Clubs and schools that teach robotics need a small four-wheel car chassis on which pupils mount their own controller, motor driver, sensors and cells. They see the wiring and motors best when nothing hides them from above. A brand sells it online, ready built but without electronics, and parcels get dropped, stood on and heated to 60 °C in vans. In class the car runs on hard floors and carpet and hits walls at full speed.

Boards change often, so the pattern of mounting holes must change without new tooling. The maker is a plastics moulder whose presses take nothing over 100 mm across; assembly is by hand with simple nests. Schools keep spare wheels and drive units of the common hobby size, which must interchange.

| Need | Target or limit |
|---|---|
| Volume | 20,000 a year |
| Size over everything (storage tray) | 300 x 180 x 75 mm at most |
| Mass, bare | 550 g at most |
| Payload | 0.5 kg |
| Flat area on top for boards | 180 x 90 mm at least |
| Supply | 6 V, four AA cells |
| Current of any one motor, stalled | 1.2 A at most |
| Speed, level floor, full payload | 0.6 m/s at least |
| Turning | on the spot with full payload, as often as the program asks |
| Floor clearance | 12 mm at least |
| Carpet edge to climb | 5 mm |
| Travel sensing | a pulse every 12 mm or finer |
| Fork light sensor to accept | 5 mm gap, body 14 x 6.5 mm |
| Load on top, standing | 100 N |
| Sideways push on one wheel, momentary | 80 N |
| Axle ends | 5.4 mm round, flats 3.7 mm apart, 9 mm long |
| Drive unit fixing | two M3 holes 17.5 mm apart, 20.5 mm behind the axle |

# The design

**Turning on the spot, and what it costs**

I start with the turn, because it sets the drive. A steered axle can't turn a car on the spot. Two driven wheels and a castor can, but the castor meets the 5 mm carpet edge. A free 15 mm ball needs a pull of 2.8 times its load to get over it. A driven 66 mm tyre needs a torque of load times √(33² − 28²) = 17.5 mm. So I drive all four wheels and steer by running the two sides at different speeds.

With an estimated 505 g of car and 0.5 kg of payload, each wheel carries 1.0 × 9.81 / 4 = 2.5 N. The edge then takes 2.5 N × 17.5 mm = 0.044 N m. Turning on the spot drags the tyres sideways. With the wheels 117 mm apart along the car and 134 mm across, and a friction of 1, each tyre must push 2.5 × 58.5 / 89 = 1.6 N, or 0.05 N m. A short wheelbase and a wide track keep that down.

The motor is a bought 130 brushed type: 9,600 rpm, 0.0026 N m and 1 A at stall on 6 V, within the driver's 1.2 A. For 0.6 m/s a 66 mm wheel needs 174 rpm, so the ratio can't exceed 55. To reach 0.05 N m at all it must exceed 30, if the gears pass on 64 %. I take 48 to 1, which gives 200 rpm, 0.69 m/s and 0.080 N m at stall. A worm would do it in one stage, but at an efficiency of about 35 % it would stall at 0.044 N m and never turn the car.

**Two decks, because the drives fill the floor**

The drives and their sensor discs leave only 42 mm of free width between them. Widening the car to the 180 mm limit would add 20 mm, still far short of the 90 mm that the boards need. A single deck above hanging drives gives the area, but leaves discs and solder joints open to the carpet. I use two decks on six 30 mm brass pillars. The brackets stand 25 mm above the lower deck, so 5 mm remains over them.

The decks are 257 mm long, too big for the presses, and their holes will change. They are routed from 3 mm clear polycarbonate. Acrylic could be laser cut, which is quicker, but it is brittle. A full-speed crash carries 0.5 × 1.0 × 0.69² = 0.24 J into a deck's edge, and splinters could cut pupils. The 2 mm cutter leaves inner corners with a 1 mm radius, on which a square stem with 0.15 mm of play would jam. So the corners of the bracket slots and the necks of the brackets are cut out. One pattern serves both decks, the lower one turned end for end. The waist is 100 mm wide and the bumpers 150 mm, so head-on a bumper meets a wall before a tyre does; along a wall the tyres touch first, as they stand 5 mm further out on each side.

The drive unit's fixing holes run across the car, so it needs uprights. Two T brackets of 3 mm polycarbonate grip each gearbox. Their stems pass the lower deck, their heads bear beneath it, and the gearbox sits on top. Two M3 x 30 screws clamp the stack. This needs no second trade for bent metal. The heads hang 18.5 mm below the axle, so a 60 mm tyre would leave 11.5 mm of clearance; 66 mm leaves 14.5 mm.

**Forty-eight to one in a 23 mm box**

A motor lying across the car would use 25 of the 30 mm between gearbox and centre line, where the discs and forks go. I lay it along the car and turn the corner with a crown gear. The stages are 8:22, 8:23, 10:21 and 9:26 at module 0.5, 47.96 in all. The small pinions are shifted outward to strengthen their roots. Nylon runs against acetal in the first three stages. The last is acetal on acetal, greased, and slow.

At 80,000 drives a year, moulds pay for gears, cases, wheels and discs. Crown and stepped gears run on 1.5 mm ground steel pins, pressed into the inner case and sliding with 0.08 mm of play into the outer, so that all three enter together. The ABS case parts on the motor's axis, which lets each half be drawn straight off its core. A TPU strap, made 0.8 mm short in each leg, pulls the motor onto its seat.

**An overhung wheel on a steel shaft**

Someone leaning on the middle of the car puts 25 N on each wheel, 18.2 mm outside the case. That is 455 N mm. One acetal moulding could carry gear, wheel and disc, but I estimate a peak near 55 MPa in it, against about 65 for acetal, and a sideways blow at the tread would bring about 320 MPa. Its draft would also leave the flats 3.7 mm apart over only 3 mm. So the shaft is turned from drawn steel, with flats milled at both ends, at about 20 g more a car. The flats reach the case and leave a section modulus of about 10.4 mm³, which gives 455 / 10.4 = 44 MPa, and such steel yields near 400. The acetal gear is pressed onto a knurl, 0.04 mm tight, up against a collar. Through that collar a blow on the wheel reaches the gear, and a pull lands on the outer case. The outer bore takes 25 × 36 / 16.8 = 54 N over 5.4 × 2 mm, or 5 MPa.

A sideways blow pushes the output gear onto a ribbed tube in the inner case. The wheel's hub stands only 0.5 mm off the outer case, so a harder blow lands there too.

The ABS rim needs two slides for its tyre seats. The hollow rubber tyre is pressed round a loose core and stretched 4 % onto them. The wheel's socket fits the shaft closely, from a polished core. Its last 3 mm are 0.02 mm tight, and with two narrow lands they hold the wheel on. The disc has 20 slots and dips into a cross-shaped opening in the lower deck, which also takes the fork.

**Leads, assembly and service**

Each motor has a red and a black 26 AWG lead, soldered on before mounting. They pass under the strap, which relieves the joints, and come up through two windows in the upper deck. The buyer fits cells, switch and driver.

The output gear is pressed onto its shaft in a nest. Pins go into the inner case first, then crown, first gear, second gear and output shaft, then the outer case and its two screws. Motor, strap and disc follow. The brackets stand on their heads in a nest, the lower deck drops over them, and each drive drops between its pair. Pillars, upper deck and wheels come last. The M3 screws have nylon locking patches, since liquid locker crazes polycarbonate. To change a drive, free the leads from the driver, pull its wheel, lift the upper deck and undo two screws.

**Check against the brief**

- Volume: suits the moulds. The decks and brackets need none, so holes can change freely, but they make 200,000 routed pieces a year; that rate is to be tested.
- Size: met, 257 x 160 x 66 mm.
- Mass: about 505 g by estimate, which leaves 45 g for what omni wheels and fuses add; to be weighed.
- Payload: 0.5 kg is the running load used throughout; to be tested with the standing load.
- Area on top: met; the upper deck is 100 mm wide between the wheels, and its screw heads lie outside 180 x 90 mm. Cut-outs break that area, and the leads come up inside it.
- Supply and current: met, 6 V and 1 A. There is no fuse, so the driver must cut off a stalled motor. Pupils' drivers may not, and a hot motor burns fingers, so each needs a self-resetting fuse. It must pass the 0.65 A of a turn and trip on a stall of 1 A, which its own resistance lowers, so its rating waits for a stall test.
- Speed: 0.69 m/s unloaded. Rolling drag should take only a few per cent; to be tested. Below 6 × 0.6 / 0.69 = 5.2 V at the motor even the unloaded speed is too low, so the voltage lost in cells and driver must be worked out with the buyer.
- Turning: missed as continuous duty. It takes 0.05 N m, and I put the lasting torque at a quarter of stall, 0.02. It works for seconds at a time. On tired cells and a grippy floor the car turns in an arc instead. The rear pair must become driven 66 mm omni wheels, which roll sideways; their drag in a turn, mass, climb and room beside the mount screws are to be tested. A plain spare wheel in their place brings the limit of seconds back.
- Clearance: met, 14.5 mm under the bracket heads.
- Carpet edge: the torque is there, 0.044 of 0.080 N m; grip is to be tested.
- Sensing: met, π × 66 / 20 = 10.4 mm a pulse. The fork fits the 15 x 7 mm arm of its opening, and the 3 mm disc leaves 2 mm of its 5 mm gap free.
- Standing load: to be tested, as a lasting load too. The shaft has plenty in hand: even all 100 N on one wheel brings 100 × 18.2 / 10.4 = 175 MPa of about 400. Across the tab pillars the upper deck sees 100 × 113 / 4 = 2,825 N mm, about 19 MPa if a 100 mm strip shares it, against about 60 for polycarbonate, and cut-outs raise that. The same strip sags 100 × 113³ / (48 × 2,300 × 225) = 5.8 mm in the middle, so what lies beneath it there must leave that free. The outer brackets catch only 1.2 mm of the lower deck's edge, each with a pull of about 50 N, or some four times that if the whole load stands over one wheel. Whether the edge and the bracket's head bear that must be worked out before release.
- Sideways push: missed at the tread, where it brings 80 N × 33 mm = 2,640 N mm. The shaft bears that, with 2,640 / 10.4 = 254 MPa of about 400. The rim's hub takes the same moment over 8.5 mm of socket, so 6 × 2,640 / (5.4 × 8.5²) = 41 MPa, and ABS yields near 40. The hub needs a stronger plastic, and its grip on the shaft must then be worked out anew. The case round the shaft is to be tested. At the wheel's centre the tube should bear 80 N by estimate; to be tested.
- Axle ends: met, 5.4 mm round and 9 mm long, with flats 3.7 mm apart over the whole length. The fit of the schools' spare wheels is to be tested.
- Drive unit fixing: met, 17.5 and 20.5 mm. Whether the schools' spare units fit between the brackets, which stand 18.8 mm apart, is to be tried on samples.
- Parcels and walls: the polycarbonate edge should take the 0.24 J of a full-speed crash without splinters. I estimate 70 N to pull a wheel off, 40 N for the lands and 0.3 × 3.7 MPa × 24 mm² = 27 N for the tight end of the socket, and heat at 60 °C may relax that grip. Drops, crashes and hot storage are all to be tested.

**Open points**

- The model below doesn't have the fuses, the omni wheels or the stronger rim hubs yet.
- All hold up its release: fuses for the pupils' sake, rear wheels and hubs for the brief's. So does the strength of the lower deck's edge and the bracket heads, until it is worked out.

design.py (build123d, millimetres) builds the pieces and their assembly, and ends with product, the parts list, where each made piece names the folder of its shop programs. Its other words: bodies: what moves as one, the first standing still; joins: how the copies of a body hold; joints: a tree, each at 0 in the pose drawn; flexible: thin and springy; couples: gears, screws, belts and cables; rolls: how it runs on the floor; cables: drawn only; order: each copy with the way it comes from, and how far; show: about six seconds of the product at work; along: threaded on before the wire is fixed; carries: the load of its use; yearly: how many are made in a year; spec: the ratings, loads, sizes and flows of such a product; drives: what moves each axis; tools: tool points with their payload. Part 1 of 2:

FILE: design.py
"""Four-wheel skid-steer robot chassis: two polycarbonate decks, four 48:1 gearmotors, four wheels."""
import math

from build123d import *


# ---- Layout: x forward, y to the left, z up
TYRE_D, TYRE_W = 66, 26
AXLE_X = 58.5  # half the wheelbase
WHEEL_Y = 67  # half the track; the rims pass the mount screws' heads by 1
MOTOR_Y = 30  # inner face of each gearbox
SHEET = 3  # decks and brackets
SHEET_SCATTER = 0.15  # polycarbonate sheet is ordered to this, each way
CUTTER_R, RELIEF_IN = 1, 0.98  # the router's cutter, and how far from a corner its centre goes to cut that corner out
PILLAR_L, PILLAR_AF, PILLAR_STUD = 30, 4.7, 6
PILLAR_DEPTH = 6  # tapped depth
M3, M3_PITCH, M3_CLEAR = 3, 0.5, 3.2
M3_HEAD = (5.6, 2.4)  # ISO 7045
MOUNT_SCREW_L, DECK_SCREW_L = 30, 8
NUT_AF, NUT_H = 5.5, 2.4  # ISO 4032

# ---- Deck
DECK_L, DECK_W, WAIST_W = 257, 150, 100
TAB_W, BAY_END = 36, 93.5
BUMPER_R, BUMPER_KNEE = 148, 48  # the bumper's middle arc, and the y at which its tighter arcs begin
DECK_CORNER_R = 1
CORNER_PILLAR, TAB_PILLAR = (99, 50), (0, 56.5)
PORT_X, PORT_D = 98.5, 20
SLOT_W = 4.2
LONG_SLOT_X, LONG_SLOT_L = 116, 66
SLANT_SLOT_AT, SLANT_SLOT_L, SLANT_SLOT_ANGLE = (107.5, 50.5), 34, 118
TIE_SLOT_X, TIE_SLOT_Y, TIE_SLOT_PITCH, TIE_SLOT_L = 93.5, 17, 8, 9
TIE_SLOTS_REAR, TIE_SLOTS_FRONT = 4, 3
WINDOW_AT, WINDOW_L = (-18, 15.5), 8.5  # for the motor leads
TAB_SLOT_Y, TAB_SLOT_L = 49, 14
CROSS_AT, CROSS_L, CROSS_W, CROSS_ARM = (57.5, 22.5), 21, 15, 7  # for a disc and its fork sensor
HOLE_D = 3.6
HOLES_FOURFOLD = [(124.5, 7), (116.8, 47), (109.8, 59), (7, 70)]
HOLES_PAIRED = [(-85.5, 5), (-85.5, 43), (-54.5, 43), (-37, 43), (-37, 5), (13, 44), (18.5, 17.5), (84, 45), (89.5, 45), (104, 17.5)]
HOLES_ON_CENTRE = [-57.5, -33, -26, -4, 3, 57.5, 76]

# ---- T bracket
STEM_W, STEM_TOP, STEM_R = 12, 13.5, 2  # its top, above the axle
HEAD_W, HEAD_H, HEAD_R = 17, 4, 1
BRACKET_PLAY = SHEET_SCATTER + 0.15  # in the deck's slots, which take the thickest sheet
BRACKET_HOLE = 3.5  # lets the head be set 0.25 each way, against the thinnest or the thickest deck

# ---- Gearbox: origin on the output axis in the parting plane, x to the nose, z to the wheel
BOX_H, NOSE, BOX_BACK = 23, 11.3, 26.8
INNER_T, OUTER_T = 8.6, 10.2  # depths of the two halves
NOSE_R, BOX_EDGE_R = 5, 0.8
WALL, DRAFT = 1.2, 0.6
FOOT_R, CORNER_R = WALL / 2, 0.8  # inside the case: at the foot of walls, ribs and bosses, and in the upright corners
SLEEVE_D, SLEEVE_END = 22.6, 38.3
MOUNT_X, MOUNT_PITCH = -20.5, 17.5  # TT gearmotor pattern, for M3
MOUNT_HOLE = 3.1
BLOCK_R = 2.7  # round each mounting hole
HAUNCH_END = -8.5  # the side walls thicken from here to those blocks, where a blow on the wheel bends them most
LUG_L, LUG_W, LUG_T, LUG_HOLE = 5, 5, 3, 2
PEG_X, PEG_D, PEG_H = -11, 4, 2
HOOK_X, HOOK_L, HOOK_W, HOOK_LIP, HOOK_T, HOOK_R = -31.5, 2, 5, 1.2, 1, 0.4
CASE_SCREW_AT, CASE_SCREW_D, CASE_SCREW_L = (-24.8, 8.2), 1.7, 14
CASE_SCREW_HEAD, CASE_SCREW_SINK, CASE_SCREW_EXIT = 3.2, 1.6, 2
CASE_SCREW_PILOT, CASE_SCREW_CLEAR = 1.4, 1.8
DOWEL_AT, DOWEL_D = (8.4, 8.6), 1.6  # pegs between the halves; their holes open in the outer face
DOWEL_H, DOWEL_BOSS = 2, 3.6
DOWEL_FLOAT = 0.15  # each way, in slots that point at the gear pins and take up the halves' unlike shrinkage
JOURNAL_BOSS, JOURNAL_L = 8.4, 2
CRADLE_D, CRADLE_BORE, CRADLE_OPEN = 9, 6.3, -2  # tube that takes the output gear's thrust, and from where it goes on as a half
CRADLE_RIB_T, CRADLE_REACH = 1.2, 9.2  # ribs lead that thrust into the walls, and fall to the parting at this radius
RUN_PLAY, GEAR_PLAY, END_PLAY = 0.1, 0.05, 0.1  # in the journals, in the gears' bores, and at each end of both
CROWN_END_PLAY = 0.15  # all of it above, since its teeth push the crown gear onto its boss
CLOSE_PLAY = 0.04  # at the shaft's flats in the wheel, and round the shaft at the socket's mouth
PIN_PLAY = 0.08  # round the three gear pins in the outer case, so that all go in at once
SEAT_PLAY, CAN_PLAY = 0.1, 0.2  # round the pegs and the motor's boss and at the shaft's flats in the disc, and round the can
PIN_PRESS, PINION_PRESS = 0.02, 0.04  # interference of the pins in the inner case and of the output shaft in disc and wheel, and of the pinion and the output gear on their shafts
LEAD_IN, PIN_LEAD_IN = 0.3, 0.2

# ---- Gear train, 48 to 1 in four stages
MODULE, PRESSURE_ANGLE, BACKLASH = 0.5, 20, 0.1
SHIFT, PINION_ADDENDUM, DEDENDUM = 0.4, 0.9, 1.25  # pinions are shifted out and their wheels in
PINION_ROOT_R, WHEEL_ROOT_R = 0.15, 0.28
Z_MOTOR, Z_CROWN = 8, 22
Z_CROWN_PINION, Z_FIRST = 8, 23
Z_FIRST_PINION, Z_SECOND = 10, 21
Z_SECOND_PINION, Z_OUTPUT = 9, 26
CROWN_X, FIRST_ANGLE = -14.9, 30  # the crown's pin, whose pinion clears the end of the motor's shaft, and the way from it to the next
CROWN_LEVELS = (-4.5, -2.9, 1.0)  # underside, top of the wheel, top of the pinion
FIRST_LEVELS = (-1.3, 0.7, 3.7)
SECOND_LEVELS = (1.5, 3.5, 7.4)
OUTPUT_LEVELS = (4.2, 7.3, 8.1)  # underside, top of the wheel, top of the shaft's collar
# A face tooth as the motor's pinion generates it, eased at both ends so that it bears in the middle: radius, height, width at the tip and at the foot
CROWN_TOOTH = ((5.3, 1.15, 0.27, 0.66), (5.5, 1.15, 0.30, 0.92), (5.9, 1.15, 0.25, 1.19), (6.6, 1.05, 0.20, 1.39))
CROWN_FOOT, CROWN_D = 0.3, 13.4  # the flanks end this far above the wheel
WEB_RADII, WEB_SINK = (1.6, 3.7), 0.6  # each stepped wheel's web is sunk from below
GATE_D, GATE_STUB = 0.8, 0.5  # the most that its pin gate leaves there, clear of the next wheel's teeth
PIN_D, PIN_L, PIN_FOOT = 1.5, 16, -7  # ground axle pins, from wall to wall
PIN_SCATTER = 0.2  # they are cut to length within this, and never longer, so that the case shuts over them
PIN_BOSS, PIN_SEAT_TOP = 3.6, -4.9  # the inner bosses go on as half tubes past the crown gear
PINION_L = 5  # flush with the shaft's end
SHAFT_D, SHAFT_FLATS, SHAFT_OUT = 5.4, 3.7, 9  # TT gearmotor shaft, whose flats reach the case at both ends
GRIP_L = 3  # the wheel grips this much of its tip
OUTPUT_COLLAR_D = 7.4

# ---- 130 motor: origin on the can's front, z along the shaft, flats across x
MOTOR_X = -27.5  # its front, in the gearbox
CAN_D, CAN_FLATS, CAN_L, CAN_T = 20.1, 15.1, 20, 0.6
CAN_BOSS_D, CAN_BOSS_H = 6.1, 1.6
CAP_L, CAP_R, CAP_BOSS_D, CAP_BOSS_H = 5, 2.5, 10, 1.5
CAP_WALL = 1.5
KEY_W, KEY_L, CAN_TAB_W = 4.2, 1.8, 2.2
ROTOR_SHAFT_D, ROTOR_SHAFT_L, ROTOR_SHAFT_OUT = 2, 38, 9.4  # the FA-130's stock length, and how far it stands out of the can
KNURL_RIDGES, KNURL_R = 12, 0.15  # under the pinion, and under the output gear
BUSH_D, BUSH_L = 4.9, 1.8
MAGNET_BORE, MAGNET_W, MAGNET_L = 13.8, 11, 12
CORE_D, CORE_L, CORE_Z, CORE_HUB_D = 13, 8, -9, 4.6
POLE_W, POLE_R, COIL_T = 2.2, 5, 1.6
COMMUTATOR_D, COMMUTATOR_Z, COMMUTATOR_L, COLLAR_D, COLLAR_L = 3.6, -15.5, 7.4, 6, 1.5
POLES = 3
WASHER_D, WASHER_T = 4, 0.4
BRUSH_Z, BRUSH_W, BRUSH_T = -21.3, 2, 0.3
TERMINAL_Y, TERMINAL_HOLE = 6.8, 1
LEAD_D, LEAD_PROUD, LEAD_BEND = 1.1, 4, 4  # 26 AWG, how far it is drawn above the upper deck, and its bend radius
LEAD_PASS = (-39.5, -44.5)  # where the red and the black lead pass under the strap, in the gearbox

# ---- Strap
STRAP_T, STRAP_W, STRAP_RING = 0.9, 10, 14.5
STRAP_KNEE, STRAP_BACK_W = -45.5, 14  # from there its legs draw in to this width, so that the loop lies on the end cap's corners
EYE_W, EYE_BAR, EYE_WINDOW = 12, 3.3, (4.2, 6)
STRAP_STRETCH = 0.8  # each leg is this much short, half of it at each end, so that it pulls the motor onto its seat

# ---- Encoder disc
DISC_D, DISC_T, DISC_SLOTS, DISC_SLOT_R, DISC_SLOT = 25, 3, 20, 8.8, (3, 1.2)
BITE, CRUSH_RIB_R = 0.2, 0.3  # interference at the crests of its crush ribs, as at those of both shafts' knurls

# ---- Rim: origin in the wheel's middle plane, z outward
RIM_D, RIM_W, FLANGE_T = 52, 25.2, 1.4
SEAT_D, BEAD_W = 49.4, 2.6
BEAD_RIB_D, BEAD_RIB_T = 51.2, 1.2
LIP_BORE, LIP_DEPTH, BARREL_BORE = 48.8, 0.8, 46.8
LEDGE_BORE, LEDGE_Z, LEDGE_T = 43.4, 2.5, 1.4
SPOKES, SPOKE_TIP_W, VALLEY_R, VALLEY_FILLET = 5, 5.4, 10.8, 5
SPOKE_Z_HUB, SPOKE_Z_TIP, SPOKE_EDGE_R, SPOKE_WALL = 10.4, 7.4, 0.6, 1.5
DIMPLE_R, DIMPLE_D, DIMPLE_DEPTH = 15, 1.3, 0.5
WELL_D, WELL_FLOOR_D = 18.4, 16
HUB_CAP_D, HUB_CAP_Z, HUB_D = 8.6, 7.6, 9.4
ROOT_DS, ROOT_Z = (14.6, 13.6), -3.5  # the hub's wider root, behind the spokes
ROOT_WALL = 1.2  # it is cored from the well
HUB_GAP, HUB_CORE = 0.5, 3.4
LAND_W, LAND_GRIP = 0.4, 0.12  # a land on each flat of the socket, tighter than the mouldings scatter and narrow enough to bed in
RIM_DRAFT = 1

# ---- Tyre
CROWN_DROP, SHOULDER_Z, SIDEWALL_R = 0.6, 10.6, 28.5
TREAD_T, SIDEWALL_T = 2.3, 2  # the sidewall keeps this round the rim's flange
BEAD_BORE = 47.4  # drawn unstretched; it widens 4 % onto the seat
PITCHES, TREAD_DEPTH = 28, 0.7
CENTRE_GROOVE, RIB_EDGE = 1, 3.4
NOTCH_W, NOTCH_L, NOTCH_PHASE = 1, 2, 0.6  # the phase in pitches after a block
BLOCK_Z, BLOCK_L, BLOCK_GAP, BLOCK_BAR, BLOCK_SLANT = (4.7, 9.8), 5.5, 1.9, 1.6, 14
ROW_STAGGER = 4.5  # degrees between the two halves of the tread
SIPES, SIPE_W, SIPE_DEPTHS = 3, 1, (1.15, 2.8)  # on the shoulder, in each pitch; their floor below the crown, inside and outside

# ---- Sizes that follow
AXLE_Z = TYRE_D / 2
LOWER_TOP = AXLE_Z - BOX_H / 2
UPPER_TOP = LOWER_TOP + PILLAR_L + SHEET
PARTING_Y = MOTOR_Y + INNER_T
BRACKET_X = AXLE_X + MOUNT_X
SHAFT_INNER, SHAFT_OUTER = -INNER_T - SHAFT_OUT, OUTER_T + SHAFT_OUT
WHEEL_Z = WHEEL_Y - PARTING_Y
HUB_END = OUTER_T + HUB_GAP - WHEEL_Z
MOTOR_BACK = MOTOR_X - CAN_L - CAP_L
PINION_AHEAD = ROTOR_SHAFT_OUT - PINION_L
STRAP_BACK, STRAP_HOOK = MOTOR_BACK + STRAP_STRETCH / 2, HOOK_X - STRAP_STRETCH / 2
RATIO = Z_CROWN * Z_FIRST * Z_SECOND * Z_OUTPUT / (Z_MOTOR * Z_CROWN_PINION * Z_FIRST_PINION * Z_SECOND_PINION)
UP = (Align.CENTER, Align.CENTER, Align.MIN)
DOWN = (Align.CENTER, Align.CENTER, Align.MAX)
QUADRANTS = [(1, 1), (1, -1), (-1, -1), (-1, 1)]


def polar(radius, angle):
    return Vector(radius, 0).rotate(Axis.Z, angle)


def bearing_of(way):
    return math.degrees(math.atan2(way.Y, way.X))


def slope(angle):
    return math.tan(math.radians(angle))


def fourfold(*points):
    return list(dict.fromkeys((sx * x, sy * y) for x, y in points for sx, sy in QUADRANTS))


def paired(*points):
    return [(x, sy * y) for x, y in points for sy in (1, -1)]


def second_centre():
    """The second gear's pin lies at its centre distances from the first gear and from the output."""
    to_first, to_output = MODULE * (Z_FIRST_PINION + Z_SECOND) / 2, MODULE * (Z_SECOND_PINION + Z_OUTPUT) / 2
    turn = math.acos((to_output**2 + FIRST_AT.length**2 - to_first**2) / (2 * to_output * FIRST_AT.length))
    return polar(to_output, bearing_of(FIRST_AT) + math.degrees(turn))


CROWN_AT = Vector(CROWN_X, 0)
FIRST_AT = CROWN_AT + polar(MODULE * (Z_CROWN_PINION + Z_FIRST) / 2, FIRST_ANGLE)
SECOND_AT = second_centre()
GEAR_PINS = [(CROWN_AT, CROWN_LEVELS[0], CROWN_LEVELS[2] + CROWN_END_PLAY),  # each pin, and where its inner and its outer boss end
             *[(at, levels[0] - END_PLAY, levels[2] + END_PLAY) for at, levels in ((FIRST_AT, FIRST_LEVELS), (SECOND_AT, SECOND_LEVELS))]]
PINS_MIDDLE = (CROWN_AT + FIRST_AT + SECOND_AT) / 3
PILLARS = fourfold(CORNER_PILLAR, TAB_PILLAR)
MOUNT_HOLES = paired((MOUNT_X, MOUNT_PITCH / 2))
CASE_SCREWS = paired(CASE_SCREW_AT)


def flatted(diameter, flats, rotation=0):
    """A circle with two flats, which lie across y."""
    with BuildSketch(mode=Mode.PRIVATE) as outline:
        Circle(diameter / 2)
        Rectangle(diameter + 1, flats, rotation=rotation, mode=Mode.INTERSECT)
    return outline.sketch


# ======== Chassis
def make_deck():
    knee_angle = math.degrees(math.asin(BUMPER_KNEE / BUMPER_R))
    knee = Vector(DECK_L / 2 - BUMPER_R, 0) + polar(BUMPER_R, knee_angle)
    with BuildPart() as deck:
        with BuildSketch() as plan:
            with BuildLine():
                Polyline((DECK_L / 2, 0), (0, 0), (0, DECK_W / 2), (TAB_W / 2, DECK_W / 2), (TAB_W / 2, WAIST_W / 2), (BAY_END, WAIST_W / 2), (BAY_END, DECK_W / 2))
                bumper = RadiusArc((DECK_L / 2, 0), knee, -BUMPER_R)
                TangentArc(knee, (BAY_END, DECK_W / 2), tangent=bumper % 1)
            make_face()
            fillet(plan.vertices().filter_by_position(Axis.X, TAB_W / 2, BAY_END + 0.1), DECK_CORNER_R)
            mirror(about=Plane.XZ)
            mirror(about=Plane.YZ)
        extrude(amount=SHEET)
        with BuildSketch():  # bracket slots and notches
            with Locations(*fourfold((BRACKET_X, MOTOR_Y - SHEET / 2), (BRACKET_X, PARTING_Y + OUTER_T + SHEET / 2))):
                Rectangle(STEM_W + BRACKET_PLAY, SHEET + BRACKET_PLAY)
                with Locations(*fourfold(((STEM_W + BRACKET_PLAY) / 2 - RELIEF_IN, (SHEET + BRACKET_PLAY) / 2))):  # room for the stems' square corners
                    Circle(CUTTER_R)
            with Locations(*fourfold(CROSS_AT)):
                RectangleRounded(CROSS_L, CROSS_ARM, CUTTER_R)
                RectangleRounded(CROSS_ARM, CROSS_W, CUTTER_R)
        extrude(amount=SHEET, mode=Mode.SUBTRACT)
        with BuildSketch():  # slots for sensors, leads and ties
            with Locations(*fourfold((LONG_SLOT_X, 0))):
                SlotOverall(LONG_SLOT_L, SLOT_W, rotation=90)
            for sx, sy in QUADRANTS:
                with Locations((sx * SLANT_SLOT_AT[0], sy * SLANT_SLOT_AT[1])):
                    SlotOverall(SLANT_SLOT_L, SLOT_W, rotation=sx * sy * SLANT_SLOT_ANGLE)
            for x, count in ((-TIE_SLOT_X, TIE_SLOTS_REAR), (TIE_SLOT_X, TIE_SLOTS_FRONT)):
                with Locations(*paired(*[(x, TIE_SLOT_Y + k * TIE_SLOT_PITCH) for k in range(count)])):
                    RectangleRounded(TIE_SLOT_L, SLOT_W, CUTTER_R)
            with Locations(*paired(WINDOW_AT)):
                RectangleRounded(WINDOW_L, SLOT_W, CUTTER_R)
            with Locations(*paired((0, TAB_SLOT_Y))):
                RectangleRounded(TAB_SLOT_L, SLOT_W, CUTTER_R)
        extrude(amount=SHEET, mode=Mode.SUBTRACT)
        with Locations(*fourfold((PORT_X, 0))):
            Hole(PORT_D / 2)
        with Locations(*PILLARS):
            Hole(M3_CLEAR / 2)
        with Locations(*fourfold(*HOLES_FOURFOLD), *paired(*HOLES_PAIRED), *[(x, 0) for x in HOLES_ON_CENTRE]):
            Hole(HOLE_D / 2)
    return deck.part


def make_bracket():
    """Origin midway between the screws; the head bears under the deck."""
    shoulder = -BOX_H / 2 - SHEET
    with BuildPart() as bracket:
        with BuildSketch() as outline:
            with Locations((0, shoulder - HEAD_H / 2)):
                RectangleRounded(HEAD_W, HEAD_H, HEAD_R)
            with Locations((0, (shoulder + STEM_TOP) / 2)):
                Rectangle(STEM_W, STEM_TOP - shoulder)
            fillet(outline.vertices().group_by(Axis.Y)[-1], STEM_R)
            with Locations(*[(sx * STEM_W / 2, shoulder + RELIEF_IN) for sx in (1, -1)]):  # the neck is cut out, so that the head lies flat under the deck
                Circle(CUTTER_R, mode=Mode.SUBTRACT)
        extrude(amount=SHEET)
        with Locations(*paired((0, MOUNT_PITCH / 2))):
            Hole(BRACKET_HOLE / 2)
    return bracket.part


# ======== Wheel
def star_outline():
    tip = BARREL_BORE / 2 + 0.6
    with BuildSketch(mode=Mode.PRIVATE) as star:
        corners = (Vector(tip, -SPOKE_TIP_W / 2), Vector(tip, SPOKE_TIP_W / 2), polar(VALLEY_R, 180 / SPOKES))
        Polygon(*[p.rotate(Axis.Z, k * 360 / SPOKES) for k in range(SPOKES) for p in corners], align=None)
        fillet([v for v in star.vertices() if Vector(v).length < VALLEY_R + 1], VALLEY_FILLET)
    return star.sketch


def spoke_height(radius):
    """The spokes' faces fall from the well to the barrel."""
    return SPOKE_Z_HUB - (SPOKE_Z_HUB - SPOKE_Z_TIP) * (2 * radius - WELL_D) / (BARREL_BORE - WELL_D)


def spoke_cone(below=0):
    with BuildPart(mode=Mode.PRIVATE) as cone:
        with BuildSketch(Plane.XZ):
            Polygon((0, 0), (RIM_D / 2, 0), (RIM_D / 2, spoke_height(RIM_D / 2) - below), (0, spoke_height(0) - below), align=None)
        revolve(axis=Axis.Z)
    return cone.part


def spoke_pockets():
    """The spokes are cored from behind."""
    inner, outer = WELL_FLOOR_D / 2, LEDGE_BORE / 2 - 0.5
    valley = polar(VALLEY_R, 180 / SPOKES)
    flank = (valley.Y - SPOKE_TIP_W / 2) / (BARREL_BORE / 2 - valley.X)
    half = [valley.Y - flank * (r - valley.X) - SPOKE_WALL for r in (inner, outer)]
    with BuildPart(mode=Mode.PRIVATE) as pockets:
        with BuildSketch(Plane.XY.offset(LEDGE_Z)) as plan:
            with PolarLocations(0, SPOKES):
                Polygon((inner, -half[0]), (outer, -half[1]), (outer, half[1]), (inner, half[0]), align=None)
            Circle(WELL_D / 2 + 1, mode=Mode.SUBTRACT)
            fillet(plan.vertices(), 0.6)
        extrude(amount=SPOKE_Z_HUB - LEDGE_Z, taper=RIM_DRAFT)
        add(spoke_cone(SPOKE_WALL), mode=Mode.INTERSECT)
    return pockets.part


def wheel_socket(floor):
    """A close fit on the TT shaft: its walls carry the torque and the wheel's moment,
    and its tight end and two narrow lands spring the hub open and hold it on with about 70 N."""
    snug = (SHAFT_D - PIN_PRESS) / 2
    entry, land = SHAFT_FLATS / 2 + CLOSE_PLAY, (SHAFT_FLATS - LAND_GRIP) / 2
    with BuildPart(mode=Mode.PRIVATE) as socket:
        with Locations((0, 0, HUB_END)):
            Cone((SHAFT_D + CLOSE_PLAY) / 2, snug, floor - GRIP_L - HUB_END, align=UP)
        with Locations((0, 0, floor)):
            Cylinder(snug, GRIP_L, align=DOWN)
        Box(2 * SHAFT_D, SHAFT_FLATS + CLOSE_PLAY, 2 * RIM_W, mode=Mode.INTERSECT)
        with BuildSketch(Plane.YZ):
            Polygon((land, floor), (land, floor - GRIP_L + LEAD_IN), (entry, floor - GRIP_L - LEAD_IN), (entry, floor), align=None)
            mirror(about=Plane.YZ)
        extrude(amount=LAND_W / 2, both=True, mode=Mode.SUBTRACT)
        with BuildSketch(Plane.XY.offset(HUB_END)):  # lead-in
            add(flatted(SHAFT_D + 2 * LEAD_IN, SHAFT_FLATS + 2 * LEAD_IN))
        extrude(amount=3 * LEAD_IN, taper=30)
    return socket.part


def make_rim():
    face, seat, bore, lean = RIM_W / 2, SEAT_D / 2, BARREL_BORE / 2, slope(RIM_DRAFT)
    rib = face - FLANGE_T - BEAD_W
    edge = [(seat, rib - BEAD_RIB_T - 0.4), (BEAD_RIB_D / 2, rib - BEAD_RIB_T), (BEAD_RIB_D / 2, rib - 0.2), (seat, rib),
            (seat, face - FLANGE_T), (RIM_D / 2, face - FLANGE_T + 0.1), (RIM_D / 2, face), (LIP_BORE / 2, face),
            (LIP_BORE / 2 - 0.1, face - LIP_DEPTH), (bore, face - LIP_DEPTH)]
    ledge = [(bore - lean * (face - LEDGE_Z), LEDGE_Z), (LEDGE_BORE / 2, LEDGE_Z),
             (LEDGE_BORE / 2 + 0.1, LEDGE_Z - LEDGE_T), (bore - lean * face, LEDGE_Z - LEDGE_T)]
    floor, shoulder, post = LEDGE_Z + SPOKE_WALL, SHAFT_OUTER - WHEEL_Z, HUB_CAP_D / 2 + 0.1
    flare = (WELL_D - WELL_FLOOR_D) / 2 / (SPOKE_Z_HUB - floor)
    with BuildPart() as rim:
        with BuildSketch(Plane.XY.offset(LEDGE_Z)):  # five spokes
            add(star_outline())
        extrude(amount=face - LEDGE_Z, taper=RIM_DRAFT)
        add(spoke_cone(), mode=Mode.INTERSECT)
        fillet(rim.faces().sort_by(SortBy.AREA)[-2:].sort_by(Axis.Z)[-1].outer_wire().edges().filter_by(lambda e: e.length > SPOKE_TIP_W), SPOKE_EDGE_R)
        with BuildSketch(Plane.XZ) as well:
            Polygon((0, floor), (WELL_FLOOR_D / 2, floor), (WELL_FLOOR_D / 2 + flare * (face - floor), face), (0, face), align=None)
            fillet(well.vertices().group_by(Axis.Y)[0].sort_by(Axis.X)[-1], 1)
        revolve(axis=Axis.Z, mode=Mode.SUBTRACT)
        fillet(rim.edges().filter_by(GeomType.CIRCLE).filter_by(lambda e: abs(2 * e.radius - WELL_D) < 0.01), SPOKE_EDGE_R)
        add(spoke_pockets(), mode=Mode.SUBTRACT)
        with Locations((0, 0, spoke_height(DIMPLE_R) - DIMPLE_DEPTH)), PolarLocations(DIMPLE_R, SPOKES):
            Cone(DIMPLE_D / 4, DIMPLE_D * 3 / 4, 2 * DIMPLE_DEPTH, align=UP, mode=Mode.SUBTRACT)
        with BuildSketch(Plane.XZ) as barrel:  # barrel with flanges, bead seats and a stiffening ledge
            Polygon(*edge, *ledge, *[(r, -z) for r, z in reversed(edge)], align=None)
            fillet([v for v in barrel.vertices() if abs(v.Y) > face - 0.01], 0.5)
        revolve(axis=Axis.Z)
        with BuildSketch(Plane.XZ) as hub:  # hub with its wider root, and its cap in the well
            Polygon((0, HUB_END), (HUB_D / 2, HUB_END), (HUB_D / 2 + lean * (ROOT_Z - HUB_END), ROOT_Z), (ROOT_DS[1] / 2, ROOT_Z), (ROOT_DS[0] / 2, LEDGE_Z),
                    (post, LEDGE_Z), (post, floor), (HUB_CAP_D / 2, HUB_CAP_Z), (0, HUB_CAP_Z), align=None)
            fillet([v for v in hub.vertices() if v.X > 1 and not ROOT_Z + 1 < v.Y < HUB_CAP_Z - 1], 0.5)
        revolve(axis=Axis.Z)
        with BuildSketch(Plane.XZ) as groove:  # the well runs on into that root
            bottom = ROOT_Z + SPOKE_WALL
            Polygon((post, floor), (post + lean * (floor - bottom), bottom), (ROOT_DS[1] / 2 - ROOT_WALL + 0.1, bottom), (ROOT_DS[0] / 2 - ROOT_WALL + 0.1, floor), align=None)
            fillet(groove.vertices().group_by(Axis.Y)[0], 0.4)
        revolve(axis=Axis.Z, mode=Mode.SUBTRACT)
        add(wheel_socket(shoulder), mode=Mode.SUBTRACT)
        with BuildSketch(Plane.XY.offset(shoulder)):
            Circle(HUB_CORE / 2)
        extrude(amount=HUB_CAP_Z - SPOKE_WALL - shoulder, taper=DRAFT, mode=Mode.SUBTRACT)
    return rim.part


def tyre_shell(grooved):
    """The hollow tyre with a smooth crown, or with the grooves that run round it."""
    top, bead, side = TYRE_D / 2, RIM_W / 2 - FLANGE_T, TYRE_W / 2
    seat, flange, inside = BEAD_BORE / 2, RIM_D / 2, TYRE_D / 2 - TREAD_T
    crown_r = (SHOULDER_Z**2 + CROWN_DROP**2) / (2 * CROWN_DROP)
    with BuildPart(mode=Mode.PRIVATE) as shell:
        with BuildSketch(Plane.XZ):
            with BuildLine():
                crown = RadiusArc((top, 0), (top - CROWN_DROP, SHOULDER_Z), -crown_r)
                shoulder = TangentArc(crown @ 1, (top - CROWN_DROP - 1.8, side - 0.2), tangent=crown % 1)
                ThreePointArc(shoulder @ 1, (SIDEWALL_R, side), (flange, RIM_W / 2 - 0.3))
                Polyline((flange, RIM_W / 2 - 0.3), (flange, bead + 0.1), (seat, bead), (seat, bead - BEAD_W), (flange, bead - BEAD_W + 0.3))
                RadiusArc((flange, bead - BEAD_W + 0.3), (SIDEWALL_R - 0.2, side - SIDEWALL_T), -BEAD_W)
                ThreePointArc((SIDEWALL_R - 0.2, side - SIDEWALL_T), (inside - 1.1, side - SIDEWALL_T - 0.4), (inside - 0.5, SHOULDER_Z - 1.2))
                TangentArc((inside, 0), (inside - 0.5, SHOULDER_Z - 1.2), tangent=(0, 1))
                Line((inside, 0), (top, 0))
            make_face()
            if grooved:
                for z0, z1 in ((0, CENTRE_GROOVE / 2), (RIB_EDGE, SHOULDER_Z)):
                    floor = [top - TREAD_DEPTH - CROWN_DROP * (z / SHOULDER_Z) ** 2 for z in (z0, z1)]
                    Polygon((floor[0], z0), (top + 1, z0), (top + 1, z1), (floor[1], z1), align=None, mode=Mode.SUBTRACT)
            mirror(about=Plane.XZ)
        revolve(axis=Axis.Z)
    return shell.part


def make_tyre():
    top, (z0, z1), lean = TYRE_D / 2, BLOCK_Z, slope(BLOCK_SLANT)
    outer, gap, bar = BLOCK_L / 2, BLOCK_GAP / 2, z0 + BLOCK_BAR
    letter = [(-outer, z0), (outer, z0), (outer, z1), (gap, z1), (gap, bar), (-gap, bar), (-gap, z1), (-outer, z1)]
    smooth, blocks, cuts = tyre_shell(False), [], []
    for way, start in ((1, 180 / PITCHES), (-1, 180 / PITCHES + ROW_STAGGER)):
        with BuildPart() as block:  # one slanted U block
            with BuildSketch(Plane.YZ.offset(top - TREAD_T + 0.3)):
                Polygon(*[(u - lean * (z - z0), way * z) for u, z in letter[::way]], align=None)
            extrude(amount=TREAD_T, dir=(1, 0, 0))
            add(smooth.rotate(Axis.Z, 180), mode=Mode.INTERSECT)
        with BuildPart() as notch:  # one notch in a centre rib
            with Locations((top, 0, way * (RIB_EDGE - NOTCH_L / 2 + 0.1))):
                Box(2 * TREAD_DEPTH, NOTCH_W, NOTCH_L + 0.2)
        with BuildPart() as sipe:  # one groove over the shoulder
            with BuildSketch(Plane.XZ):
                Polygon(*[(r, way * z) for r, z in ((top - SIPE_DEPTHS[0], SHOULDER_Z - 0.2), (top, SHOULDER_Z - 0.2), (top, TYRE_W / 2), (top - SIPE_DEPTHS[1], TYRE_W / 2))[::way]], align=None)
            extrude(amount=SIPE_W / 2, both=True)
        blocks += [block.part.rotate(Axis.Z, start + k * 360 / PITCHES) for k in range(PITCHES)]
        cuts += [notch.part.rotate(Axis.Z, start + (k + NOTCH_PHASE) * 360 / PITCHES) for k in range(PITCHES)]
        cuts += [sipe.part.rotate(Axis.Z, start + k * 360 / PITCHES / SIPES) for k in range(PITCHES * SIPES)]
    with BuildPart() as tyre:
        add(tyre_shell(True))
        add(blocks)
        add(cuts, mode=Mode.SUBTRACT)
    return tyre.part


def make_disc():
    with BuildPart() as disc:
        Cylinder(DISC_D / 2, DISC_T, align=UP)
        with BuildSketch():
            with PolarLocations(DISC_SLOT_R, DISC_SLOTS):
                Rectangle(*DISC_SLOT)
        extrude(amount=DISC_T, mode=Mode.SUBTRACT)
        with BuildSketch():  # bore for the TT shaft: its flats turn the disc, and four crush ribs hold it on
            add(flatted(SHAFT_D - PIN_PRESS, SHAFT_FLATS + SEAT_PLAY))
            with Locations(*fourfold(((SHAFT_D - BITE) / 2 + CRUSH_RIB_R, 0), (0, (SHAFT_FLATS - BITE) / 2 + CRUSH_RIB_R))):
                Circle(CRUSH_RIB_R, mode=Mode.SUBTRACT)
        extrude(amount=DISC_T, mode=Mode.SUBTRACT)
        with BuildSketch(Plane.XY.offset(DISC_T)):  # lead-in
            add(flatted(SHAFT_D + 2 * LEAD_IN, SHAFT_FLATS + 2 * LEAD_IN))
        extrude(amount=-3 * LEAD_IN, taper=30, mode=Mode.SUBTRACT)
    return disc.part


# ======== Gearbox
def box_outline(inset):
    with BuildSketch(mode=Mode.PRIVATE) as outline:
        with Locations(((NOSE - BOX_BACK) / 2, 0)):
            Rectangle(NOSE + BOX_BACK - 2 * inset, BOX_H - 2 * inset)
        fillet(outline.vertices().group_by(Axis.X)[-1], NOSE_R - inset)
    return outline.sketch


def gear_room(ribbed):
    """The inside of the case at the parting, between its corner blocks; in the inner half the thrust tube and its ribs divide it."""
    side, lean = BOX_H / 2 - WALL, slope(DRAFT) * (INNER_T - WALL)
    with BuildSketch(mode=Mode.PRIVATE) as room:
        with Locations(((NOSE - BOX_BACK) / 2, 0)):
            Rectangle(NOSE + BOX_BACK - 2 * WALL, 2 * side)
        for sy in (1, -1):
            with Locations((MOUNT_X + BLOCK_R - 10, sy * (MOUNT_PITCH / 2 - BLOCK_R + 10))):
                RectangleRounded(20, 20, BLOCK_R, mode=Mode.SUBTRACT)
            with Locations((DOWEL_AT[0] - DOWEL_BOSS / 2 + 10, sy * (DOWEL_AT[1] - DOWEL_BOSS / 2 + 10))):
                RectangleRounded(20, 20, DOWEL_BOSS / 2, mode=Mode.SUBTRACT)
            haunch = [(HAUNCH_END, side), (MOUNT_X + BLOCK_R, side), (MOUNT_X + BLOCK_R, MOUNT_PITCH / 2)]
            Polygon(*[(x, sy * y) for x, y in haunch[::sy]], align=None, mode=Mode.SUBTRACT)
        if ribbed:
            Circle(CRADLE_D / 2 - lean, mode=Mode.SUBTRACT)
            with Locations((CRADLE_RIB_T, 0)):
                Rectangle(CRADLE_RIB_T - 2 * lean, BOX_H, mode=Mode.SUBTRACT)
            Rectangle(NOSE, CRADLE_RIB_T - 2 * lean, align=(Align.MIN, Align.CENTER), mode=Mode.SUBTRACT)
        offset(amount=-CORNER_R)  # in and out again, which rounds every corner
        offset(amount=CORNER_R)
    return room.sketch


def motor_trough(way, diameter, flats, x0, x1):
    """Half of a flatted barrel along x, with drafted ends, on one side of the parting."""
    with BuildPart(mode=Mode.PRIVATE) as trough:
        with BuildSketch(Plane.YZ.offset(x0)):
            add(flatted(diameter, flats))
        extrude(amount=x1 - x0)
        with BuildSketch():
            with Locations(((x0 + x1) / 2, 0)):
                Rectangle(x1 - x0, 2 * diameter)
        extrude(amount=way * flats, taper=DRAFT, mode=Mode.INTERSECT)
    return trough.part


def motor_seat(way):
    """The room for the 130 can, whose rounded shoulder clears the radius at the seat's end."""
    with BuildPart(mode=Mode.PRIVATE) as seat:
        add(motor_trough(way, CAN_D + CAN_PLAY, CAN_FLATS + CAN_PLAY, -SLEEVE_END - 1, MOTOR_X))
        fillet(seat.faces().sort_by(Axis.X)[-1].edges().filter_by(lambda e: way * e.center().Z > 1), FOOT_R)
    return seat.part


def case_half(way, depth):
    """What both halves share; way is the side of the parting on which the half lies."""
    floor, out = way * (depth - WALL), UP if way > 0 else DOWN
    hook_under, bore = INNER_T + STRAP_T + 0.2, (SHAFT_D + RUN_PLAY) / 2
    with BuildPart(mode=Mode.PRIVATE) as half:
        extrude(box_outline(0), way * depth, taper=DRAFT)
        fillet(half.faces().sort_by(Axis.Z)[-1 if way > 0 else 0].edges().sort_by(Axis.X)[1:], BOX_EDGE_R)
        add(motor_trough(way, SLEEVE_D, 2 * INNER_T, -SLEEVE_END, -BOX_BACK + WALL))
        extrude(gear_room(ribbed=way < 0), floor, dir=(0, 0, 1), taper=DRAFT, mode=Mode.SUBTRACT)
        add(motor_seat(way), mode=Mode.SUBTRACT)
        with Locations((MOTOR_X, 0)):
            Cylinder((CAN_BOSS_D + SEAT_PLAY) / 2, 2 * CAN_BOSS_H + 1, rotation=(0, 90, 0), mode=Mode.SUBTRACT)
        with BuildSketch() as lug:  # nose lug
            with Locations((NOSE + LUG_L / 2 - 0.25, 0)):
                Rectangle(LUG_L + 0.5, LUG_W)
            fillet(lug.vertices().group_by(Axis.X)[-1], 0.6)
            with Locations((NOSE + LUG_L / 2, 0)):
                Circle(LUG_HOLE / 2, mode=Mode.SUBTRACT)
        extrude(amount=way * LUG_T / 2)
        with BuildSketch(Plane.XZ) as side_view:  # hook for the strap
            hook = [(-HOOK_L, INNER_T), (0, INNER_T), (0, hook_under), (HOOK_LIP, hook_under), (HOOK_LIP, hook_under + HOOK_T), (-HOOK_L + 0.8, hook_under + HOOK_T), (-HOOK_L, hook_under)]
            Polygon(*[(HOOK_X + x, way * z) for x, z in hook[::way]], align=None)
            fillet(side_view.vertices().group_by(Axis.Y)[-1 if way > 0 else 0], HOOK_R)
        extrude(amount=HOOK_W / 2, both=True)
        with Locations((HOOK_X + HOOK_LIP / 2, 0)):  # window for the steel that forms its lip
            Box(HOOK_LIP, HOOK_W, INNER_T, align=out, mode=Mode.SUBTRACT)
        with BuildSketch(Plane.XY.offset(floor)):  # greased plain bearing of the output shaft, which slides at 0.06 m/s
            Circle(JOURNAL_BOSS / 2)
        extrude(amount=-way * (JOURNAL_L - WALL))
        for at, inner_end, outer_end in GEAR_PINS:  # each pin's boss ends at its gear
            end = outer_end if way > 0 else inner_end
            with BuildSketch(Plane.XY.offset(end)):
                with Locations(at):
                    Circle(PIN_BOSS / 2)
            extrude(amount=floor - end, taper=-DRAFT)
        fillet(half.faces().filter_by(Axis.Z).filter_by_position(Axis.Z, floor - 0.01, floor + 0.01).edges(), FOOT_R)
        with Locations((0, 0, way * (depth - JOURNAL_L))):
            Cylinder(bore, JOURNAL_L, align=out, mode=Mode.SUBTRACT)
            Cone(*(bore + LEAD_IN, bore - 0.1)[::way], LEAD_IN + 0.1, align=out, mode=Mode.SUBTRACT)
        with Locations(*MOUNT_HOLES):
            Cone(*(MOUNT_HOLE / 2, MOUNT_HOLE / 2 + slope(DRAFT) * depth)[::way], depth, align=out, mode=Mode.SUBTRACT)
        with Locations((0, 0, way * (depth - LEAD_IN))), Locations(*MOUNT_HOLES):
            Cone(*(MOUNT_HOLE / 2, MOUNT_HOLE / 2 + LEAD_IN)[::way], LEAD_IN, align=out, mode=Mode.SUBTRACT)
    return half.part


def thrust_cradle():
    """What stands above the parting of the ribbed tube under the output gear."""
    top = OUTPUT_LEVELS[0] - END_PLAY
    with BuildPart(mode=Mode.PRIVATE) as cradle:
        with BuildSketch():
            Circle(CRADLE_REACH + 0.1)
            add(gear_room(ribbed=True), mode=Mode.SUBTRACT)
        extrude(amount=top, taper=DRAFT)
        with BuildSketch(Plane.XZ):  # the ribs fall from the tube's top to the parting
            Polygon((0, 0), (CRADLE_REACH, 0), (CRADLE_D / 2, top), (0, top), align=None)
        revolve(axis=Axis.Z, mode=Mode.INTERSECT)
    return cradle.part


def make_inner_case():
    seat = (PIN_D - PIN_PRESS) / 2
    with BuildPart() as case:
        add(case_half(-1, INNER_T))
        for at, passed in ((FIRST_AT, CROWN_AT), (SECOND_AT, (CROWN_AT + FIRST_AT) / 2)):  # these two bosses are open toward the wheels that pass them
            with BuildSketch(Plane.XY.offset(PIN_SEAT_TOP)):
                with Locations(Pos(at) * Rot(0, 0, bearing_of(passed - at))):
                    Rectangle(PIN_BOSS, PIN_BOSS + 1, align=(Align.MIN, Align.CENTER))
                    Circle(PIN_D / 2 + PIN_LEAD_IN)
            extrude(amount=SECOND_LEVELS[0] - PIN_SEAT_TOP, taper=-DRAFT, mode=Mode.SUBTRACT)
        for (at, _, _), mouth in zip(GEAR_PINS, (CROWN_LEVELS[0], PIN_SEAT_TOP, PIN_SEAT_TOP)):  # each pin is pressed home in a blind hole
            with Locations((at.X, at.Y, mouth)):
                Cylinder(seat, mouth - PIN_FOOT, align=DOWN, mode=Mode.SUBTRACT)
                Cone(seat, PIN_D / 2 + PIN_LEAD_IN, PIN_LEAD_IN, align=DOWN, mode=Mode.SUBTRACT)
        add(thrust_cradle())
        with BuildSketch(Plane.XY.offset(JOURNAL_L - INNER_T)):  # the tube's bore
            Circle(CRADLE_BORE / 2)
        extrude(amount=INNER_T + OUTER_T, taper=-DRAFT, mode=Mode.SUBTRACT)
        with BuildSketch(Plane.XY.offset(CRADLE_OPEN)):  # it is open at the top toward the stepped gears
            Rectangle(CRADLE_D / 2 + 0.5, CRADLE_D + 2 * CORNER_R, align=(Align.MAX, Align.CENTER))
        extrude(amount=OUTER_T, taper=-DRAFT, mode=Mode.SUBTRACT)
        with Locations(*paired(DOWEL_AT)):
            Cone(DOWEL_D / 2, DOWEL_D / 2 - slope(DRAFT) * DOWEL_H, DOWEL_H, align=UP)
        chamfer(case.edges().filter_by_position(Axis.Z, DOWEL_H - 0.01, DOWEL_H + 0.01).filter_by(GeomType.CIRCLE), PIN_LEAD_IN)
        with Locations(*CASE_SCREWS):
            Cone(CASE_SCREW_PILOT / 2 - slope(DRAFT) * INNER_T, CASE_SCREW_PILOT / 2, INNER_T, align=DOWN, mode=Mode.SUBTRACT)
        with Locations((0, 0, -INNER_T)), Locations(*CASE_SCREWS):
            Cylinder(CASE_SCREW_EXIT / 2, CASE_SCREW_EXIT, align=UP, mode=Mode.SUBTRACT)
    return case.part


def make_outer_case():
    seat, peg_hole = (PIN_D + PIN_PLAY) / 2, (DOWEL_D + SEAT_PLAY) / 2
    with BuildPart() as case:
        add(case_half(1, OUTER_T))
        for at, _, mouth in GEAR_PINS:  # the pins' free ends slide into these holes
            with Locations((at.X, at.Y, mouth)):
                Cylinder(seat, PIN_FOOT + PIN_L + 2 * END_PLAY - mouth, align=UP, mode=Mode.SUBTRACT)
                Cone(seat + PIN_LEAD_IN, seat, PIN_LEAD_IN, align=UP, mode=Mode.SUBTRACT)
        with Locations((PEG_X, 0, OUTER_T)):
            Cone(PEG_D / 2, PEG_D / 2 - 0.1, PEG_H, align=UP)
        fillet(case.faces().sort_by(Axis.Z)[-1].edges(), 0.5)
        with Locations((PEG_X, 0, OUTER_T - WALL)):  # cored from inside
            Cylinder(PEG_D / 2 - 1.1, PEG_H, align=UP, mode=Mode.SUBTRACT)
        with Locations(*paired(DOWEL_AT)):
            Cone(peg_hole, peg_hole - slope(DRAFT) * OUTER_T, OUTER_T, align=UP, mode=Mode.SUBTRACT)
        with BuildSketch():  # the gear pins locate the halves, and the pegs in their slots only keep them from turning
            for at in map(Vector, paired(DOWEL_AT)):
                with Locations(at):
                    SlotCenterToCenter(2 * DOWEL_FLOAT, 2 * peg_hole, rotation=bearing_of(at - PINS_MIDDLE))
        extrude(amount=DOWEL_H + 2 * LEAD_IN, taper=DRAFT, mode=Mode.SUBTRACT)
        with Locations(*CASE_SCREWS):
            Cone(CASE_SCREW_CLEAR / 2 + slope(DRAFT) * OUTER_T, CASE_SCREW_CLEAR / 2, OUTER_T, align=UP, mode=Mode.SUBTRACT)
        with BuildSketch(Plane.XY.offset(OUTER_T)):  # the heads' recesses run out at the step
            with Locations(*[(x - CASE_SCREW_HEAD / 2, y) for x, y in CASE_SCREWS]):
                SlotCenterToCenter(CASE_SCREW_HEAD, CASE_SCREW_HEAD + 0.2)
        extrude(amount=-CASE_SCREW_SINK, mode=Mode.SUBTRACT)
    return case.part


def involute_outline(teeth, shift, addendum, root_r, thinning):
    """Involute teeth with rounded roots, one of them centred on +x."""
    alpha, pitch = math.radians(PRESSURE_ANGLE), MODULE * teeth / 2
    base, tip, root = pitch * math.cos(alpha), pitch + MODULE * (shift + addendum), pitch + MODULE * (shift - DEDENDUM)
    thickness = MODULE * (math.pi / 2 + 2 * shift * math.tan(alpha)) - thinning

    def half_angle(radius):
        roll = math.acos(min(1, base / radius))
        return math.degrees(thickness / (2 * pitch) + math.tan(alpha) - alpha - math.tan(roll) + roll)

    radii = [base + (tip - base) * f for f in (0, 0.15, 0.4, 0.7, 1)]
    with BuildLine(mode=Mode.PRIVATE) as tooth:
        for side in (-1, 1):
            Spline(*[polar(r, side * half_angle(r)) for r in radii])
            Line(polar(root, side * half_angle(root)), polar(base, side * half_angle(base)))
        RadiusArc(polar(tip, -half_angle(tip)), polar(tip, half_angle(tip)), -tip)
        RadiusArc(polar(root, half_angle(root)), polar(root, 360 / teeth - half_angle(root)), -root)
    outline = Face(Wire([edge.rotate(Axis.Z, k * 360 / teeth) for k in range(teeth) for edge in tooth.edges()]))
    return outline.fillet_2d(root_r, [v for v in outline.vertices() if Vector(v).length < root + 0.01])


def toothed(teeth, z0, z1, pinion, thinning=BACKLASH / 2):
    outline = involute_outline(teeth, *((SHIFT, PINION_ADDENDUM, PINION_ROOT_R) if pinion else (-SHIFT, 1, WHEEL_ROOT_R)), thinning)
    return Solid.extrude(Pos(0, 0, z0) * outline, (0, 0, z1 - z0))


def stepped_gear(wheel, pinion_teeth, levels):
    """A wheel with a sunk web under its pinion, bored to run on a pin."""
    bore, (hub, rim), under = (PIN_D + GEAR_PLAY) / 2, WEB_RADII, levels[0]
    with BuildPart(mode=Mode.PRIVATE) as gear:
        add(wheel)
        add(toothed(pinion_teeth, levels[1], levels[2], True))
        with BuildSketch(Plane.XZ) as web:
            Polygon((hub, under), (rim, under), (rim - 0.2, under + WEB_SINK), (hub + 0.2, under + WEB_SINK), align=None)
            fillet(web.vertices().group_by(Axis.Y)[-1], 0.2)
        revolve(axis=Axis.Z, mode=Mode.SUBTRACT)
        with Locations(((hub + rim) / 2, 0, under + WEB_SINK)):
            Cylinder(GATE_D / 2, GATE_STUB, align=DOWN)
        with Locations((0, 0, under)):
            Cylinder(bore, levels[2] - under, align=UP, mode=Mode.SUBTRACT)
            Cone(bore + PIN_LEAD_IN, bore, PIN_LEAD_IN, align=UP, mode=Mode.SUBTRACT)
    return gear.part


def make_crown_gear():
    under, face, _ = CROWN_LEVELS
    with BuildPart() as tooth:  # its flanks lie flatter toward the outside
        for radius, height, tip, foot in CROWN_TOOTH:
            with BuildSketch(Plane.YZ.offset(radius)):
                flank = [(foot / 2, face), (foot / 2, face + CROWN_FOOT), (tip / 2, face + height)]
                Polygon(*flank, *[(-y, z) for y, z in reversed(flank)], align=None)
        loft(ruled=True)
    with BuildPart() as wheel:
        with Locations((0, 0, under)):
            Cylinder(CROWN_D / 2, face - under, align=UP)
        with PolarLocations(0, Z_CROWN):
            add(tooth.part)
    return stepped_gear(wheel.part, Z_CROWN_PINION, CROWN_LEVELS)


def make_first_gear():
    return stepped_gear(toothed(Z_FIRST, *FIRST_LEVELS[:2], False), Z_FIRST_PINION, FIRST_LEVELS)


def make_second_gear():
    return stepped_gear(toothed(Z_SECOND, *SECOND_LEVELS[:2], False), Z_SECOND_PINION, SECOND_LEVELS)


def make_output_shaft():
    """Turned steel; the output gear is pressed on from the disc's end, up to the collar."""
    under, face, top = OUTPUT_LEVELS
    with BuildPart() as shaft:
        with Locations((0, 0, SHAFT_INNER)):
            Cylinder(SHAFT_D / 2, SHAFT_OUTER - SHAFT_INNER, align=UP)
        for tip, way in ((SHAFT_INNER, 1), (SHAFT_OUTER, -1)):  # flats for the disc and the wheel
            with BuildSketch(Plane.XY.offset(tip)):
                Circle(SHAFT_D)
                Rectangle(3 * SHAFT_D, SHAFT_FLATS, mode=Mode.SUBTRACT)
            extrude(amount=way * SHAFT_OUT, mode=Mode.SUBTRACT)
        ends = shaft.faces().sort_by(Axis.Z)
        chamfer(ends[0].outer_wire().edges() + ends[-1].outer_wire().edges(), LEAD_IN)
        with Locations((0, 0, face)):
            Cylinder(OUTPUT_COLLAR_D / 2, top - face, align=UP)
        with Locations((0, 0, under + LEAD_IN)), PolarLocations((SHAFT_D - PINION_PRESS + BITE) / 2 - KNURL_R, KNURL_RIDGES):  # straight knurl
            Cylinder(KNURL_R, face - under - 2 * LEAD_IN, align=UP)
    return shaft.part


def make_output_gear():
    under, face, _ = OUTPUT_LEVELS
    bore = (SHAFT_D - PINION_PRESS) / 2
    with BuildPart() as gear:
        add(toothed(Z_OUTPUT, under, face, False))
        with Locations((0, 0, face)):
            Cylinder(bore, face - under, align=DOWN, mode=Mode.SUBTRACT)
            Cone(bore, bore + PIN_LEAD_IN, PIN_LEAD_IN, align=DOWN, mode=Mode.SUBTRACT)
    return gear.part


def make_pinion():
    bore = (ROTOR_SHAFT_D - PINION_PRESS) / 2
    with BuildPart() as pinion:
        add(toothed(Z_MOTOR, 0, PINION_L, True, thinning=0))  # the crown's teeth have all the backlash
        Cylinder(bore, PINION_L, align=UP, mode=Mode.SUBTRACT)
        Cone(bore + 0.1, bore, LEAD_IN, align=UP, mode=Mode.SUBTRACT)
    return pinion.part


def strap_loop(outset):
    """The room inside the strap: as wide as the sleeve ahead of the knee, and drawn in toward the back behind it."""
    with BuildSketch(mode=Mode.PRIVATE) as loop:
        side = [(0, INNER_T), (STRAP_KNEE, INNER_T), (STRAP_BACK, STRAP_BACK_W / 2)]
        Polygon(*side, *[(x, -z) for x, z in reversed(side)], align=None)
        fillet(loop.vertices().filter_by_position(Axis.X, STRAP_BACK - 1, STRAP_KNEE + 1), CAP_R)
        if outset:
            offset(amount=outset)
    return loop.sketch

def make_strap():
    """In the gearbox's coordinates: a loop round the end cap with an eye on each hook."""
    end, eye = STRAP_HOOK + EYE_BAR, -SLEEVE_END
    with BuildPart() as strap:
        with BuildSketch(Plane.XZ):
            add(strap_loop(STRAP_T))
            add(strap_loop(0), mode=Mode.SUBTRACT)
            with Locations((eye + 1, 0)):
                Rectangle(40, 40, align=(Align.MIN, Align.CENTER), mode=Mode.SUBTRACT)
        extrude(amount=STRAP_W / 2, both=True)
        for z in (INNER_T, -INNER_T - STRAP_T):
            with BuildSketch(Plane.XY.offset(z)):
                with Locations(((eye + end) / 2, 0)):
                    RectangleRounded(end - eye, EYE_W, 1.5)
                with Locations((STRAP_HOOK - EYE_WINDOW[0] / 2, 0)):
                    RectangleRounded(*EYE_WINDOW, 0.4, mode=Mode.SUBTRACT)
            extrude(amount=STRAP_T)
        with Locations(Plane.YZ.offset(STRAP_BACK - STRAP_T / 2)):  # ring round the motor's rear boss
            Cylinder(STRAP_RING / 2, STRAP_T)
            Cylinder(CAP_BOSS_D / 2 + 0.1, 2 * STRAP_T, mode=Mode.SUBTRACT)
    return strap.part


# ======== The bought 130 motor
def can_outline(inset):
    return flatted(CAN_D - 2 * inset, CAN_FLATS - 2 * inset, 90)


def can_keys():
    """The end cap's keys, each side of the two tabs that hold it."""
    with BuildPart(mode=Mode.PRIVATE) as keys:
        with Locations((0, 0, -CAN_L)):
            Box(KEY_W, CAN_D + 1, KEY_L, align=UP)
            Box(CAN_TAB_W, CAN_D + 1, KEY_L, align=UP, mode=Mode.SUBTRACT)
            Box(KEY_W, CAN_D - 2 * CAN_T - 1, KEY_L, align=UP, mode=Mode.SUBTRACT)
    return keys.part


def make_can():
    with BuildPart() as can:
        extrude(can_outline(0), -CAN_L)
        fillet(can.faces().sort_by(Axis.Z)[-1].edges(), 0.9)
        Cylinder(CAN_BOSS_D / 2, CAN_BOSS_H, align=UP)
        extrude(Pos(0, 0, -CAN_T) * can_outline(CAN_T), -CAN_L, mode=Mode.SUBTRACT)
        Hole(BUSH_D / 2)
        add(can_keys(), mode=Mode.SUBTRACT)
        with Locations(*[(0, sy * (CAN_D / 2 - 0.6), -CAN_L) for sy in (1, -1)]):  # tabs bent over the cap
            Box(CAN_TAB_W, 1, CAN_T, align=DOWN)
    return can.part


def make_end_cap():
    back = -CAN_L - CAP_L
    with BuildPart() as cap:
        extrude(Pos(0, 0, -CAN_L) * can_outline(0), -CAP_L)
        fillet(cap.faces().sort_by(Axis.Z)[0].edges(), CAP_R)
        extrude(Pos(0, 0, -CAN_L) * can_outline(CAN_T), KEY_L)
        add(can_keys())
        extrude(can_outline(0), back, mode=Mode.INTERSECT)
        with Locations((0, 0, back)):
            Cylinder(CAP_BOSS_D / 2, CAP_BOSS_H, align=DOWN)
        extrude(Pos(0, 0, back + CAP_WALL) * can_outline(CAP_WALL + CAN_T), CAP_L + KEY_L, mode=Mode.SUBTRACT)
        with Locations((0, 0, back + CAP_WALL)):
            CounterBoreHole(ROTOR_SHAFT_D / 2 + 0.2, BUSH_D / 2, BUSH_L)
        with Locations(*[(0, sy * CAN_D / 2, -CAN_L) for sy in (1, -1)]):  # channels for the can's tabs
            Box(CAN_TAB_W, 2.2, CAP_L, align=DOWN, mode=Mode.SUBTRACT)
        with Locations(*[(CAN_FLATS / 2, sy * (COMMUTATOR_D + BRUSH_T) / 2, BRUSH_Z) for sy in (1, -1)]):
            Box(CAN_FLATS / 2, BRUSH_T, BRUSH_W, mode=Mode.SUBTRACT)
    return cap.part


def make_brush():
    """A leaf on the commutator, bent over outside the cap as its solder tab."""
    with BuildPart() as brush:
        with Locations((-COMMUTATOR_D / 2, COMMUTATOR_D / 2)):
            Box((CAN_FLATS + COMMUTATOR_D) / 2 + BRUSH_T, BRUSH_T, BRUSH_W, align=(Align.MIN, Align.MIN, Align.CENTER))
        with BuildSketch(Plane.YZ.offset(CAN_FLATS / 2)):
            with Locations((COMMUTATOR_D / 2, 0)):
                Rectangle(TERMINAL_Y - COMMUTATOR_D / 2, BRUSH_W, align=(Align.MIN, Align.CENTER))
            with Locations((TERMINAL_Y, 0)):
                Circle(BRUSH_W / 2)
                Circle(TERMINAL_HOLE / 2, mode=Mode.SUBTRACT)
        extrude(amount=BRUSH_T)
    return brush.part


def make_magnet():
    with BuildPart() as magnet:
        with BuildSketch():
            Circle(CAN_D / 2 - CAN_T)
            Circle(MAGNET_BORE / 2, mode=Mode.SUBTRACT)
            Rectangle(MAGNET_W, CAN_D, align=(Align.CENTER, Align.MIN), mode=Mode.INTERSECT)
        extrude(amount=MAGNET_L / 2, both=True)
    return magnet.part


def ring(outside, bore, length):
    with BuildPart(mode=Mode.PRIVATE) as part:
        Cylinder(outside / 2, length, align=UP)
        Hole(bore / 2)
    return part.part


def make_bush():
    return ring(BUSH_D, ROTOR_SHAFT_D + 0.04, BUSH_L)


def make_thrust_washer():
    return ring(WASHER_D, ROTOR_SHAFT_D, WASHER_T)


def make_rotor_shaft():
    with BuildPart() as shaft:
        with Locations((0, 0, ROTOR_SHAFT_OUT)):
            Cylinder(ROTOR_SHAFT_D / 2, ROTOR_SHAFT_L, align=DOWN)
        chamfer(shaft.edges().filter_by(GeomType.CIRCLE), 0.2)
        with Locations((0, 0, PINION_AHEAD + LEAD_IN)), PolarLocations((ROTOR_SHAFT_D - PINION_PRESS + BITE) / 2 - KNURL_R, KNURL_RIDGES):  # straight knurl
            Cylinder(KNURL_R, PINION_L - 3 * LEAD_IN, align=UP)
    return shaft.part


def make_rotor_core():
    with BuildPart() as core:
        with BuildSketch():
            Circle(CORE_HUB_D / 2)
            with PolarLocations(POLE_R / 2, POLES):
                Rectangle(POLE_R, POLE_W)
            with PolarLocations(POLE_R + 1, POLES):
                Rectangle(2, CORE_D * 0.6)
            Circle(CORE_D / 2, mode=Mode.INTERSECT)
        extrude(amount=CORE_L / 2, both=True)
        Hole(ROTOR_SHAFT_D / 2)
    return core.part


def make_coil():
    with BuildPart() as coil:
        with BuildSketch(Plane.YZ.offset(CORE_HUB_D / 2)):
            RectangleRounded(POLE_W + 2 * COIL_T, CORE_L + 2 * COIL_T, COIL_T)
            Rectangle(POLE_W, CORE_L, mode=Mode.SUBTRACT)
        extrude(amount=POLE_R - CORE_HUB_D / 2)
    return coil.part


def make_commutator():
    with BuildPart() as commutator:
        Cylinder(COMMUTATOR_D / 2, COMMUTATOR_L, align=DOWN)
        with PolarLocations(COMMUTATOR_D / 2, POLES):  # gaps between the three segments
            Box(0.6, 0.3, COMMUTATOR_L, align=DOWN, mode=Mode.SUBTRACT)
        Cylinder(COLLAR_D / 2, COLLAR_L, align=DOWN)
        Hole(ROTOR_SHAFT_D / 2)
    return commutator.part


# ======== Standard parts
def pan_screw(d, length, head_d, head_h, point):
    with BuildPart(mode=Mode.PRIVATE) as screw:
        with BuildSketch(Plane.XZ):
            with BuildLine():
                Polyline((0, head_h), (0, -length), (d / 2 - point, -length), (d / 2, point - length), (d / 2, 0), (head_d / 2, 0), (head_d / 2, 0.45 * head_h))
                TangentArc((0, head_h), (head_d / 2, 0.45 * head_h), tangent=(1, 0))
            make_face()
        revolve(axis=Axis.Z)
        for plane in (Plane.XZ, Plane.YZ):  # cross recess
            with BuildSketch(plane):
                Polygon((-0.1 * head_d, 0.3 * head_h), (0.1 * head_d, 0.3 * head_h), (0.3 * head_d, head_h), (-0.3 * head_d, head_h), align=None)
            extrude(amount=0.065 * head_d, both=True, mode=Mode.SUBTRACT)
    return screw.part


def make_m3_screw(length):
    return pan_screw(M3, length, *M3_HEAD, 0.7 * M3_PITCH)


def make_case_screw():
    return pan_screw(CASE_SCREW_D, CASE_SCREW_L, CASE_SCREW_HEAD, 1.4, 0.6)


def hexagon_bar(flats, length):
    with BuildPart(mode=Mode.PRIVATE) as bar:
        Cylinder(0.59 * flats, length, align=UP)
        chamfer(bar.edges().filter_by(GeomType.CIRCLE), 0.07 * flats)
        with BuildSketch():
            RegularPolygon(flats / 2, 6, major_radius=False)
        extrude(amount=length, mode=Mode.INTERSECT)
    return bar.part


def make_nut():
    with BuildPart() as nut:
        add(hexagon_bar(NUT_AF, NUT_H))
        Hole(M3 / 2)
    return nut.part
